Laboratories that run real-time PCR in small batches need a disposable strip of eight low-profile tubes with clear closures, to use one column of a 96-well cycler instead of a whole plate. Technicians fill the strip in a rack with a multichannel pipette, close it by thumb, spin it and run it. The cycler reads fluorescence from above through a heated lid. Afterwards the tubes are opened by hand.

The cycler fixes the fit. Its wells are 9 mm apart with a 17° included taper, 5.66 mm across at 10 mm above the tube's tip. The block's face is 11 mm above the tip. Other strips stand in the next columns. The flat lid, at 105 °C, presses each tube with 3 to 10 N.

Everything touching the sample must be free of nucleases and DNA. Ethanol and bleach wipes are usual.

We make laboratory disposables in a clean room, with moulding, forming, film sealing, welding and packing lines. Toolmakers and suppliers of medical resins, elastomers, films and adhesives are on call.

| Target | Limit |
|---|---|
| Volume | 5,000,000 sets a year |
| Factory cost | €0.10 a set |
| Sample | 10 to 100 µL, at least 3 mm of air above |
| Delay through the tube wall, 20 µL | 4 s time constant |
| Clear view into each tube | 3.5 mm diameter |
| Length; width | 84 mm; 8.8 mm |
| Closed height above tips | 16.5 to 17.5 mm |
| Mass of a set | 1.5 g |
| Closing, one tube | 30 N |
| Opening by fingers | 15 N |
| Loss, 20 µL, 40 cycles to 99 °C | 5% |
| Spin | 2,000 × g |
| Storage; one autoclave run, open | −20 °C; 121 °C |

# The design

**What a hot, closed tube has to bear**

Heating trapped air from 25 to 99 °C adds about 0.25 bar, and water vapour adds about 1 bar. Closing also squeezes the air, and the liquid swells, so I design for 1.6 bar. On a 5.5 mm bore that lifts a closure with 0.16 × 23.8 = 3.8 N. The lid may give only 3 N, so the closure needs some grip of its own when hot. Cold, it must still close under 30 N and open under 15 N.

**Closing eight mouths in a 9 mm column**

Adhesive film is the cheapest closure. Even at the full 8.8 mm width, a 6 mm mouth leaves a sealing land only 1.4 mm wide. Soft, hot adhesive would have to hold there, and it would also lie in the light path.

Hinged caps on the tubes cannot be lost, but an open 8 mm cap lies over the next column, so strips could not be filled side by side.

I choose a separate strip of eight plug caps, laid on from above. The set is two mouldings, with no gasket, glue or second material, which serves the €0.10 aim.

**One plastic that gives**

Cyclic olefin is clearer than polypropylene, but costs several times as much and is about twice as stiff. The same plug would then need nearly 40 N to close. Halving its squeeze would let the loosest pairs leak. Medical polypropylene stands 121 °C, ethanol and bleach, and is soft enough to seal against itself. The tubes are natural and slightly hazy; the caps are a clarified grade.

**A thin wall as far as the block reaches**

The well fixes the outer cone and, with it, a tip radius of 1.55 mm. A 20 µL sample wets about 31 mm² of wall. Through 0.25 mm of polypropylene at 0.2 W/m·K the resistance is about 40 K/W; times 0.084 J/K that gives 3.3 s. A 0.4 mm wall would take 5.3 s and fail. The floor, where the melt enters, is 0.3 mm.

The inner cone meets the 5.5 mm bore 10.9 mm above the tip, almost level with the block's face. A narrower bore would start lower and thicken the wall inside the well. The cone holds 100 µL at 9.6 mm, and the plug ends at 14 mm, leaving 4.4 mm of air.

The lid's 10 N passes through about 4.5 mm² of wall at the top of the cone, or 2.2 MPa. Pressure adds 0.16 × 2.72 / 0.25 = 1.7 MPa of hoop stress there. Hot polypropylene creeps, so the wall is to be tested under both for 40 cycles. In the spin, 9.3 mm of liquid makes 0.18 MPa at the floor, and the hoop stress stays under 1 MPa.

**A seal that does not set the height**

A tapered plug stops wherever it wedges, so eight discs would end at eight heights under a flat lid. I separate the two jobs. The disc lands on the rim and sets the height. The seal is a band 0.3 mm tall on a hollow plug, in a smooth bore with only 0.5° of draft.

The band is 5.62 mm in a 5.5 mm bore, an interference of 0.12 mm. Both diameters are held to ±0.04 mm, so every pair keeps between 0.04 and 0.20 mm. Above the band the plug is relieved to 5.45 mm, which puts the pressure on the band alone. The skirt there is about 0.32 mm thick and gives more readily than the 0.8 mm collar around it.

I estimate a ring force near 60 N. With friction of 0.3 that means about 19 N to close a cap and 17 N to pull it straight out. The skirt sees about 23 MPa as drawn and 29 in the tightest pair, against a yield near 32. All these are to be tested.

The mouth opens to 6 mm through a rounded lead-in 0.8 mm deep. The 5.4 mm nose can start 0.3 mm off centre and still enter.

**Opening one plug at a time**

Eight plugs pulled together need 8 × 17 = 136 N, so the strip must peel. The end plug tilts about the gap beside it, 4.5 mm from its axis. The tab's grip rib is 9.5 mm from that gap, so the finger needs 17 × 4.5 / 9.5 = 8 N.

A tab using the full 84 mm length would need only 5.7 N. Its bending lever to the plug wall grows from 2.3 to 6.3 mm, though, and the 6 × 0.9 mm section would reach 44 MPa. At 76 mm overall it sees 23 MPa.

The end plug comes free at about 17°. A straight web across the 1 mm gap between discs would strain by 0.9 × 0.297 / 2 = 13%. Paired, bowed links, 0.9 mm wide, span about 3.3 mm and bring that to about 4%. They also give a little sideways to take up pitch error.

**Light in, lid off the window**

Each window is 4 mm across and 0.5 mm thick. It is sunk 0.15 mm, so the flat lid stays off it and presses on the disc's rim, over the collar. Hollow plugs keep the light path open. Solid ones would add about 0.3 g and use up nearly all of the mass limit.

**Two moulds for five million sets**

Injection moulding gives the thin wall and the sealing diameters together. Forming from sheet would leave the bore's size to the stretch of the wall.

The tube strip is gated on the axis at each tip, so melt climbs evenly round each core pin and leaves no knit line in the bore. The mould parts at the lugs, 15 mm up, and nothing is undercut. Bridges 3 mm wide and 1.2 mm deep join the collars. Their tops are 0.7 mm below the rims, clear of the caps.

The cap strip parts under the discs, so no parting line crosses a seal band. The band is a 3% undercut with a back slope of about 10°. The pins inside the plugs withdraw first, and the empty skirts then flex off the core. Each disc is gated in a 0.1 mm dimple on its rim. A much thinner window would fill last and trap air as the 0.9 mm rim closed round it.

**From mould to cycler**

Nothing is bought in except resin and packaging. Both strips cool flat and are bagged apart. The user racks and fills the tubes, lays the caps on either way round and presses each disc onto its rim.

**Check against the brief**

- Volume: to be tested. Moulding suits it, but the cycle time and number of cavities are still to be set.
- Cost: not costed; resin, machine time, packing and the moulds' share must be added up before release. One family of resin, no cold runners and no factory assembly serve it.
- Sample and air: met, 4.4 mm above 100 µL against 3 mm.
- Wall delay: 3.3 s worked, without the contact between tube and block; to be tested.
- View: met, 4 mm against 3.5 mm.
- Length and width: met, 76 and 8 mm against 84 and 8.8 mm.
- Closed height: met, 16.9 mm within 16.5 to 17.5 mm.
- Fit in the block: the drawn 9 mm pitch, 17° taper and 5.66 mm at 10 mm match the wells; the moulded pitch is to be measured.
- Mass: met, about 1.2 g against 1.5 g.
- Closing: missed by tight pairs. A cap as drawn takes 19 N, estimated, but the tightest pair takes 19 × 29 / 23 = 24 N, and friction of 0.38 instead of 0.3 carries that past 30 N. To be tested. The limits on band and bore must be narrowed, and the squeeze lowered with them so that the loosest pair keeps its 0.04 mm; the test must show how far, and moulds and measuring will cost more.
- Opening: 8 N estimated at the tab, and 17 × 4.5 / 9 = 8.5 N for the next plugs, pulled by their links; to be tested. The tab begins to yield at about 11 N, which high friction alone can reach, so the tabs and the discs that they bend against must be thickened from 0.9 to 1.1 mm to bear the full 15 N, which brings the closed height to 17.1 mm.
- Loss: to be tested under a closed lid; missed if the lid is raised hot. Hot, the loosest plug keeps about 1 N of grip. With a 3 N lid that barely exceeds the 3.8 N of pressure, so the strip is not for boiling without a lid, and the block must cool before opening. If the measured grip is under 0.8 N, the caps need a catch even under the lid. A lid raised too soon would let plugs pop and spit hot sample, so the cycler must keep it locked until the block is cool; the buyer has to confirm this, or the caps need a catch that holds the 3.8 N hot, at a cost in closing and opening force. The model below has neither a catch nor the narrower limits and lower squeeze asked for under Closing, and its release waits on those limits, the thicker tabs and discs, the deeper bridges and the lock or the catch.
- Spin: low stresses worked; to be tested in the rotor.
- Storage and autoclave: the resin suits 121 °C; fit afterwards, and toughness at −20 °C, are to be tested.
- Freedom from nucleases and DNA: to be tested, lot by lot.

Other weak spots stay open. Even ±0.04 mm on sixteen diameters is demanding and needs constant measuring, and the narrower limits will be more so. Unbalanced nozzles could put a knit line at a bridge's root, so short shots must check the balance. A gate mark 0.1 mm proud would fill the cap's dimple and stand out at the tube's tip; valve pins avoid it.

The bridges are also slender. If the cones stick with 5 N in all and the strip is lifted by a middle collar, a bridge could see 0.625 × 73 / 0.72 = 63 MPa, past yield. They must be deepened from 1.2 to 2 mm, which brings that to 23 MPa; until then a stuck strip must be eased out from one end. One ripped open steeply will leave its caps curled.

design.py (build123d, millimetres) builds the pieces and their assembly, and ends with product, the parts list, where each made piece names the folder of its shop programs. Its other words: bodies: what moves as one, the first standing still; joints: a tree, each at 0 in the pose drawn; holds_by: the pair that keeps a setting, or hand, or load; loose: taken away before the rest moves; flexible: thin and springy; stops: copies that meet at the end of a range; order: each copy with the way it comes from, and how far; show: about six seconds of the product at work; stands: false if it is held, hung or bolted down; bends: pressed aside as the other moves; limbs: a latch, tab or flap that bends as part of its piece; yearly: how many are made in a year; spec: the ratings, loads, sizes and flows of such a product; tolerances: datums, sizes and fits that matter, by piece.

FILE: design.py
"""Low-profile 0.1 mL qPCR strip of eight tubes with its optical cap strip."""
from math import cos, radians, sin, tan

from build123d import *


COUNT = 8
PITCH = 9  # one column of the ANSI/SLAS 96-well array
END_X = PITCH * (COUNT - 1) / 2
DRAFT = 1

# Tube strip
TUBE_H = 16
CONE_ANGLE = 17
TIP_R = 1.55
SHOULDER_Z = 12.3
NECK_D, LEDGE_H = 6.5, 0.1  # the neck stands on a fine ledge above the cone
COLLAR_D, COLLAR_H = 7.1, 2.2
STEP_H = 0.35
WALL, FLOOR = 0.25, 0.3
BORE_D, BORE_DRAFT = 5.5, 0.5  # smooth sealing bore, sized where the seal band sits
MOUTH_D, LEAD_IN = 6, 0.8  # rounded lead-in
LUG_DROP, LUG_T = 1, 0.6
LUG_SPAN, LUG_W = 8.5, 6.4
LUG_R = 0.2
BRIDGE_H = 1.2
BRIDGE_W = 3
LUG_Z = TUBE_H - LUG_DROP  # middle of the lugs, where the mould parts

# Cap strip
CAP_L, CAP_D, CAP_T = 76, 8, 0.9
TAB_W, CORNER_R = 6, 0.4
LINK_D = 5.4
LINK_W = 0.9
RIB_R, RIB_INSET = 0.5, 1.5
RIB_L = 3
RECESS_D = 4.8
RECESS_H = 0.15
WINDOW_D = 4
WINDOW_T = 0.5  # thick enough that the melt crosses it before the disc's rim closes round it
GATE_Y, DIMPLE_D, DIMPLE_H = 3.2, 1, 0.1  # sinks the gate's mark below the heated lid
PLUG_L = 2
PLUG_D, NOSE_D = 5.45, 5.4
HOLLOW_D = 4.85  # leaves a thin skirt, which gives
ROOT_D, ROOT_H = 5.7, 0.3  # flared root, inside the mouth's lead-in
INTERFERENCE = 0.12  # on the diameter, seal band in the bore
SEAL_TOL = 0.04  # plus or minus, on the diameter of every seal band and bore, so that each pair stays tight
BAND_DROP, BAND_H, BAND_RAMP = 1.4, 0.3, 0.5  # near the nose, where the skirt gives most
BAND_D = BORE_D + INTERFERENCE
RIB_X = CAP_L / 2 - RIB_INSET


def row(count=COUNT):
    """Places along the strip: the tubes, or with one less, the gaps between them."""
    return GridLocations(PITCH, 0, count, 1)


def one_tube():
    """Round tip, thin cone, neck and collar; it holds 0.1 mL up to 4 below the plug."""
    half, lean, bore_lean = radians(CONE_ANGLE / 2), tan(radians(DRAFT)), tan(radians(BORE_DRAFT))
    collar_z, neck_z = TUBE_H - COLLAR_H, TUBE_H - COLLAR_H - STEP_H
    tip_end = (TIP_R * cos(half), TIP_R * (1 - sin(half)))
    shoulder_r = tip_end[0] + (SHOULDER_Z - tip_end[1]) * tan(half)
    floor_r = TIP_R - (WALL - FLOOR * sin(half)) / (1 - sin(half))  # tangent to the inner cone
    floor_end = (floor_r * cos(half), FLOOR + floor_r * (1 - sin(half)))
    bore_top = (BORE_D / 2 + (BAND_DROP - LEAD_IN) * bore_lean, TUBE_H - LEAD_IN)
    throat = Axis((*bore_top, 0), (bore_lean, 1, 0)).intersect(Axis((*floor_end, 0), (tan(half), 1, 0)))
    with BuildPart() as tube:
        with BuildSketch(Plane.XZ):
            with BuildLine():
                TangentArc((0, 0), tip_end, tangent=(1, 0))
                Polyline(
                    tip_end,
                    (shoulder_r, SHOULDER_Z),
                    (NECK_D / 2, SHOULDER_Z + LEDGE_H),
                    (NECK_D / 2 + (neck_z - SHOULDER_Z - LEDGE_H) * lean, neck_z),
                    (COLLAR_D / 2 - (LUG_Z - collar_z) * lean, collar_z),
                    (COLLAR_D / 2, LUG_Z),
                    (COLLAR_D / 2 - LUG_DROP * lean, TUBE_H),
                    (MOUTH_D / 2, TUBE_H),
                )
                TangentArc(bore_top, (MOUTH_D / 2, TUBE_H), tangent=(bore_lean, 1))
                Polyline(bore_top, throat, floor_end)
                TangentArc((0, FLOOR), floor_end, tangent=(1, 0))
                Line((0, FLOOR), (0, 0))
            make_face()
        revolve(axis=Axis.Z)
    return tube.part


def make_tube_strip():
    tube = one_tube()
    with BuildPart() as strip:
        # Rounded lugs on both sides of each collar
        with BuildSketch(Plane.XY.offset(LUG_Z)):
            with row():
                SlotOverall(LUG_SPAN, LUG_W)
        extrude(amount=LUG_T / 2, both=True)
        fillet(strip.edges().filter_by(Plane.XY), LUG_R)
        # Bridges, flush with the top of the lugs
        with BuildSketch(Plane.XY.offset(LUG_Z)) as web:
            Rectangle(2 * END_X, BRIDGE_W)
        extrude(web.sketch, amount=LUG_T / 2, taper=DRAFT)
        extrude(web.sketch, amount=LUG_T / 2 - BRIDGE_H, taper=DRAFT)
        # Tubes
        with row():
            Hole(MOUTH_D / 2, depth=TUBE_H)
            add(tube)
    return strip.part


def plug_hollow():
    """The room inside a plug: a drafted skirt that arches over into the window."""
    ceiling = CAP_T - RECESS_H - WINDOW_T
    lean = tan(radians(DRAFT))
    skirt_top = (HOLLOW_D / 2 - (PLUG_L - ROOT_H) * lean, -ROOT_H)
    with BuildPart() as room:
        with BuildSketch(Plane.XZ):
            with BuildLine():
                Polyline((WINDOW_D / 2, ceiling), (0, ceiling), (0, -PLUG_L), (HOLLOW_D / 2, -PLUG_L), skirt_top)
                TangentArc(skirt_top, (WINDOW_D / 2, ceiling), tangent=(-lean, 1))
            make_face()
        revolve(axis=Axis.Z)
    return room.part


def make_cap_strip():
    """The underside of the discs, which stops on the rims, is at z = 0."""
    hollow = plug_hollow()
    band_end = (BAND_D / 2, -BAND_DROP - BAND_H)
    with BuildPart() as caps:
        # Paired curved links, discs and end tabs
        with BuildSketch() as plan:
            with row(COUNT - 1):
                SlotOverall(CAP_D, LINK_D, rotation=90)
                SlotOverall(CAP_D - 2 * LINK_W, LINK_D - 2 * LINK_W, rotation=90, mode=Mode.SUBTRACT)
            with row():
                Circle(CAP_D / 2)
            with GridLocations(CAP_L / 2 + END_X, 0, 2, 1):
                Rectangle(CAP_L / 2 - END_X, TAB_W)
            fillet([corner for corner in plan.vertices() if abs(corner.Y) > TAB_W / 4], CORNER_R)
        extrude(amount=CAP_T)
        draft(caps.faces().filter_by(Axis.Z, reverse=True), Plane.XY, DRAFT)
        # Grip rib under each tab
        with BuildSketch():
            SlotOverall(RIB_L, 2 * RIB_R, rotation=90)
            split(bisect_by=Plane.YZ)
        bead = revolve(axis=Axis.Y, mode=Mode.PRIVATE)
        with GridLocations(2 * RIB_X, 0, 2, 1):
            add(bead)
        # Plug with its seal band and rounded nose
        with BuildSketch(Plane.XZ):
            with BuildLine():
                Polyline(
                    (NOSE_D / 2, -PLUG_L),
                    (0, -PLUG_L),
                    (0, 0),
                    (ROOT_D / 2, 0),
                    (PLUG_D / 2, -ROOT_H),
                    (PLUG_D / 2, -BAND_DROP + BAND_RAMP),
                    (BAND_D / 2, -BAND_DROP),
                    band_end,
                )
                TangentArc(band_end, (NOSE_D / 2, -PLUG_L), tangent=(0, -1))
            make_face()
        plug = revolve(axis=Axis.Z, mode=Mode.PRIVATE)
        with row():
            add(plug)
        # Window, thinned from below and sunk from above
        with row():
            add(hollow, mode=Mode.SUBTRACT)
        with BuildSketch(Plane.XY.offset(CAP_T)):
            with row():
                Circle(RECESS_D / 2)
        extrude(amount=-RECESS_H, taper=45, mode=Mode.SUBTRACT)
        # Gate dimples
        with BuildSketch(Plane.XY.offset(CAP_T)):
            with Locations((0, GATE_Y)), row():
                Circle(DIMPLE_D / 2)
        extrude(amount=-DIMPLE_H, taper=45, mode=Mode.SUBTRACT)
    return caps.part


if __name__ == "__main__":
    assembly = Compound(children=[
        Location((0, 0, 0)) * make_tube_strip(),  # Tube strip-1
        Location((0, 0, TUBE_H)) * make_cap_strip(),  # Cap strip-1
    ])

TUBES, CAPS = "Tube strip-1", "Cap strip-1"
TOP_Z = TUBE_H + CAP_T
LINK_X = END_X - PITCH / 2  # the last pair of links, which bend as the tab is lifted
SEALED = BAND_DROP - LEAD_IN  # lift up to which the seal bands lie in the bores
LAID_ON = 1.35  # lift at which the noses rest in the lead-ins
LIFT = 12
PEEL = 17  # angle at which the end plug is clear of its mouth
CLOSE_N, HOLD_N = 19, 17  # one plug, pressed home and drawn straight out
PEEL_N = 8  # at the tab, which yields from 11
STRIP_N, CAPS_N = 0.0115, 0.0043  # weights
RIM_Y = (RECESS_D + CAP_D) / 4  # the disc's rim, over the collar and clear of the window
AT_COLLAR = [-PITCH / 2, -COLLAR_D / 2, LUG_Z]
AT_LEFT_TAB, AT_RIGHT_TAB = [-RIB_X, 0, TOP_Z], [RIB_X, 0, TOP_Z]
AT_END_RIM, AT_MIDDLE_RIM = [END_X, -RIM_Y, TOP_Z], [PITCH / 2, -RIM_Y, TOP_Z]
UNDER_MIDDLE_RIM = [PITCH / 2, -(COLLAR_D + CAP_D) / 4, TUBE_H]


def seal_faces(diameter, z):
    """The size limits of the eight seal bands, or of their bores."""
    return {"features": [{"at": [place.position.X, diameter / 2, z], "size": [-SEAL_TOL, SEAL_TOL]} for place in row()]}


product = {
    "name": "Low-profile qPCR 8-tube strip, 0.1 mL, with optical cap strip",
    "yearly": 5_000_000,
    "pieces": {
        "Tube strip": {"folder": "tube_strip", "material": "PP medical", "finish": "#dedce6 frosted translucent plastic"},
        "Cap strip": {"folder": "cap_strip", "material": "PP medical", "finish": "clear", "flexible": True},
    },
    "bodies": {"tubes": [TUBES], "caps": [CAPS]},
    "joints": [
        # The seal bands hold by their squeeze, and the cycler's lid backs them when hot; the slide moves all eight, as a tool does
        {"name": "cap", "type": "slide", "on": "tubes", "moves": "caps", "at": [0, 0, TUBE_H], "axis": [0, 0, 1],
         "range": [0, LIFT], "loose": True, "holds_by": [CAPS, TUBES]},
    ],
    "limbs": [
        # The bowed links shorten as they bend, so a plug tilts about a line between the tubes, just below the rims.
        {"name": "peel", "of": CAPS, "box": [[LINK_X, -CAP_D, -2 * PLUG_L], [CAP_L / 2 + 1, CAP_D, 2 * CAP_T]],
         "at": [LINK_X, 0, TUBE_H - LEAD_IN / 2], "axis": [0, -1, 0], "range": [0, PEEL]},
    ],
    "bends": [[CAPS, TUBES]],
    "stops": [{"joint": "cap", "at": 0, "between": [CAPS, TUBES]}],
    "order": [{"put": [TUBES]}, {"put": [CAPS], "from": [0, 0, 1], "travel": LIFT}],
    "show": [
        {"move": {"peel": PEEL}, "seconds": 1.2},
        {"move": {"peel": 0}, "seconds": 0.8},
        {"move": {"cap": LIFT}, "seconds": 1.5},
        {"move": {"cap": LAID_ON}, "seconds": 1.5},
        {"move": {"cap": 0}, "seconds": 1},
    ],
    "tolerances": {
        "Tube strip": seal_faces(BORE_D, TUBE_H - BAND_DROP),
        "Cap strip": seal_faces(BAND_D, -BAND_DROP - BAND_H / 2),
    },
    "stands": False,  # it sits in a rack or block
    "spec": {
        "size": [CAP_L, CAP_D, TOP_Z],
        "grams": 1.2,
        "mates": [[TUBES, "pitch 9"]],
        "wetted": [TUBES, CAPS],
        "meets": ["water", "ethanol", "bleach", "autoclave"],
        "range_c": [-20, 121],
        "rcf": 2000,
        "loads": [{"in": TUBES, "bar": 1.6}],  # trapped air and vapour over 0.1 mL at 99 C
        "acts": [
            {"act": "lift", "mate": "PCR tube rack", "from": 0, "to": 30, "grip": TUBES, "at": AT_COLLAR,
             "by": [], "curve": [[0, STRIP_N], [30, STRIP_N]], "source": "worked"},
            {"act": "lay cap strip on the mouths", "joint": "cap", "from": LIFT, "to": LAID_ON, "grip": CAPS, "at": AT_LEFT_TAB,
             "hold": TUBES, "by": [], "curve": [[LIFT, -CAPS_N], [LAID_ON, -CAPS_N]], "source": "worked"},
            {"act": "seat all eight caps with the capping tool", "joint": "cap", "from": LAID_ON, "to": 0, "grip": CAPS,
             "at": AT_MIDDLE_RIM, "hold": TUBES, "by": [[CAPS, TUBES]], "source": "worked",
             "curve": [[LAID_ON, 0], [1.1, COUNT * 12], [SEALED, COUNT * 17], [0, COUNT * CLOSE_N]]},
            {"act": "set in cycler block", "mate": "low-profile PCR block", "from": 12, "to": 0, "grip": TUBES, "at": AT_COLLAR,
             "by": ["cones seating in the wells"], "curve": [[12, -STRIP_N], [0.2, -STRIP_N], [0, 1]], "source": "usual value"},
            {"act": "tube from hole", "mate": "low-profile PCR block", "from": 0, "to": 12, "grip": TUBES, "at": AT_COLLAR,
             "by": ["cones wedged in the wells"], "curve": [[0, 0], [0.1, 3], [0.5, STRIP_N], [12, STRIP_N]], "source": "usual value"},
            {"act": "strip cap open", "joint": "peel", "from": 0, "to": PEEL, "grip": CAPS, "at": AT_RIGHT_TAB,
             "hold": TUBES, "by": [[CAPS, TUBES]], "source": "worked",
             "curve": [[0, 0], [0.5, PEEL_N], [6, 7], [10, 4], [14, 2.5], [PEEL, 1]]},
            {"act": "strip cap close", "joint": "peel", "from": PEEL, "to": 0, "grip": CAPS, "at": AT_END_RIM,
             "hold": TUBES, "by": [[CAPS, TUBES]], "source": "worked",
             "curve": [[PEEL, -2], [16, 0], [12, 6], [8, 14], [4, 17], [0, CLOSE_N]]},
            # The tool's comb slides under all the discs, so that tabs and links carry nothing
            {"act": "draw all eight caps with the opening tool", "joint": "cap", "from": 0, "to": LAID_ON, "grip": CAPS,
             "at": UNDER_MIDDLE_RIM, "hold": TUBES, "by": [[CAPS, TUBES]], "source": "worked",
             "curve": [[0, 0], [0.05, COUNT * HOLD_N], [SEALED, COUNT * 14], [1.1, COUNT * 4.5], [LAID_ON, CAPS_N]]},
            {"act": "take the freed cap strip off", "joint": "cap", "from": LAID_ON, "to": LIFT, "grip": CAPS, "at": AT_LEFT_TAB,
             "hold": TUBES, "by": [], "curve": [[LAID_ON, CAPS_N], [LIFT, CAPS_N]], "source": "worked"},
        ],
    },
}
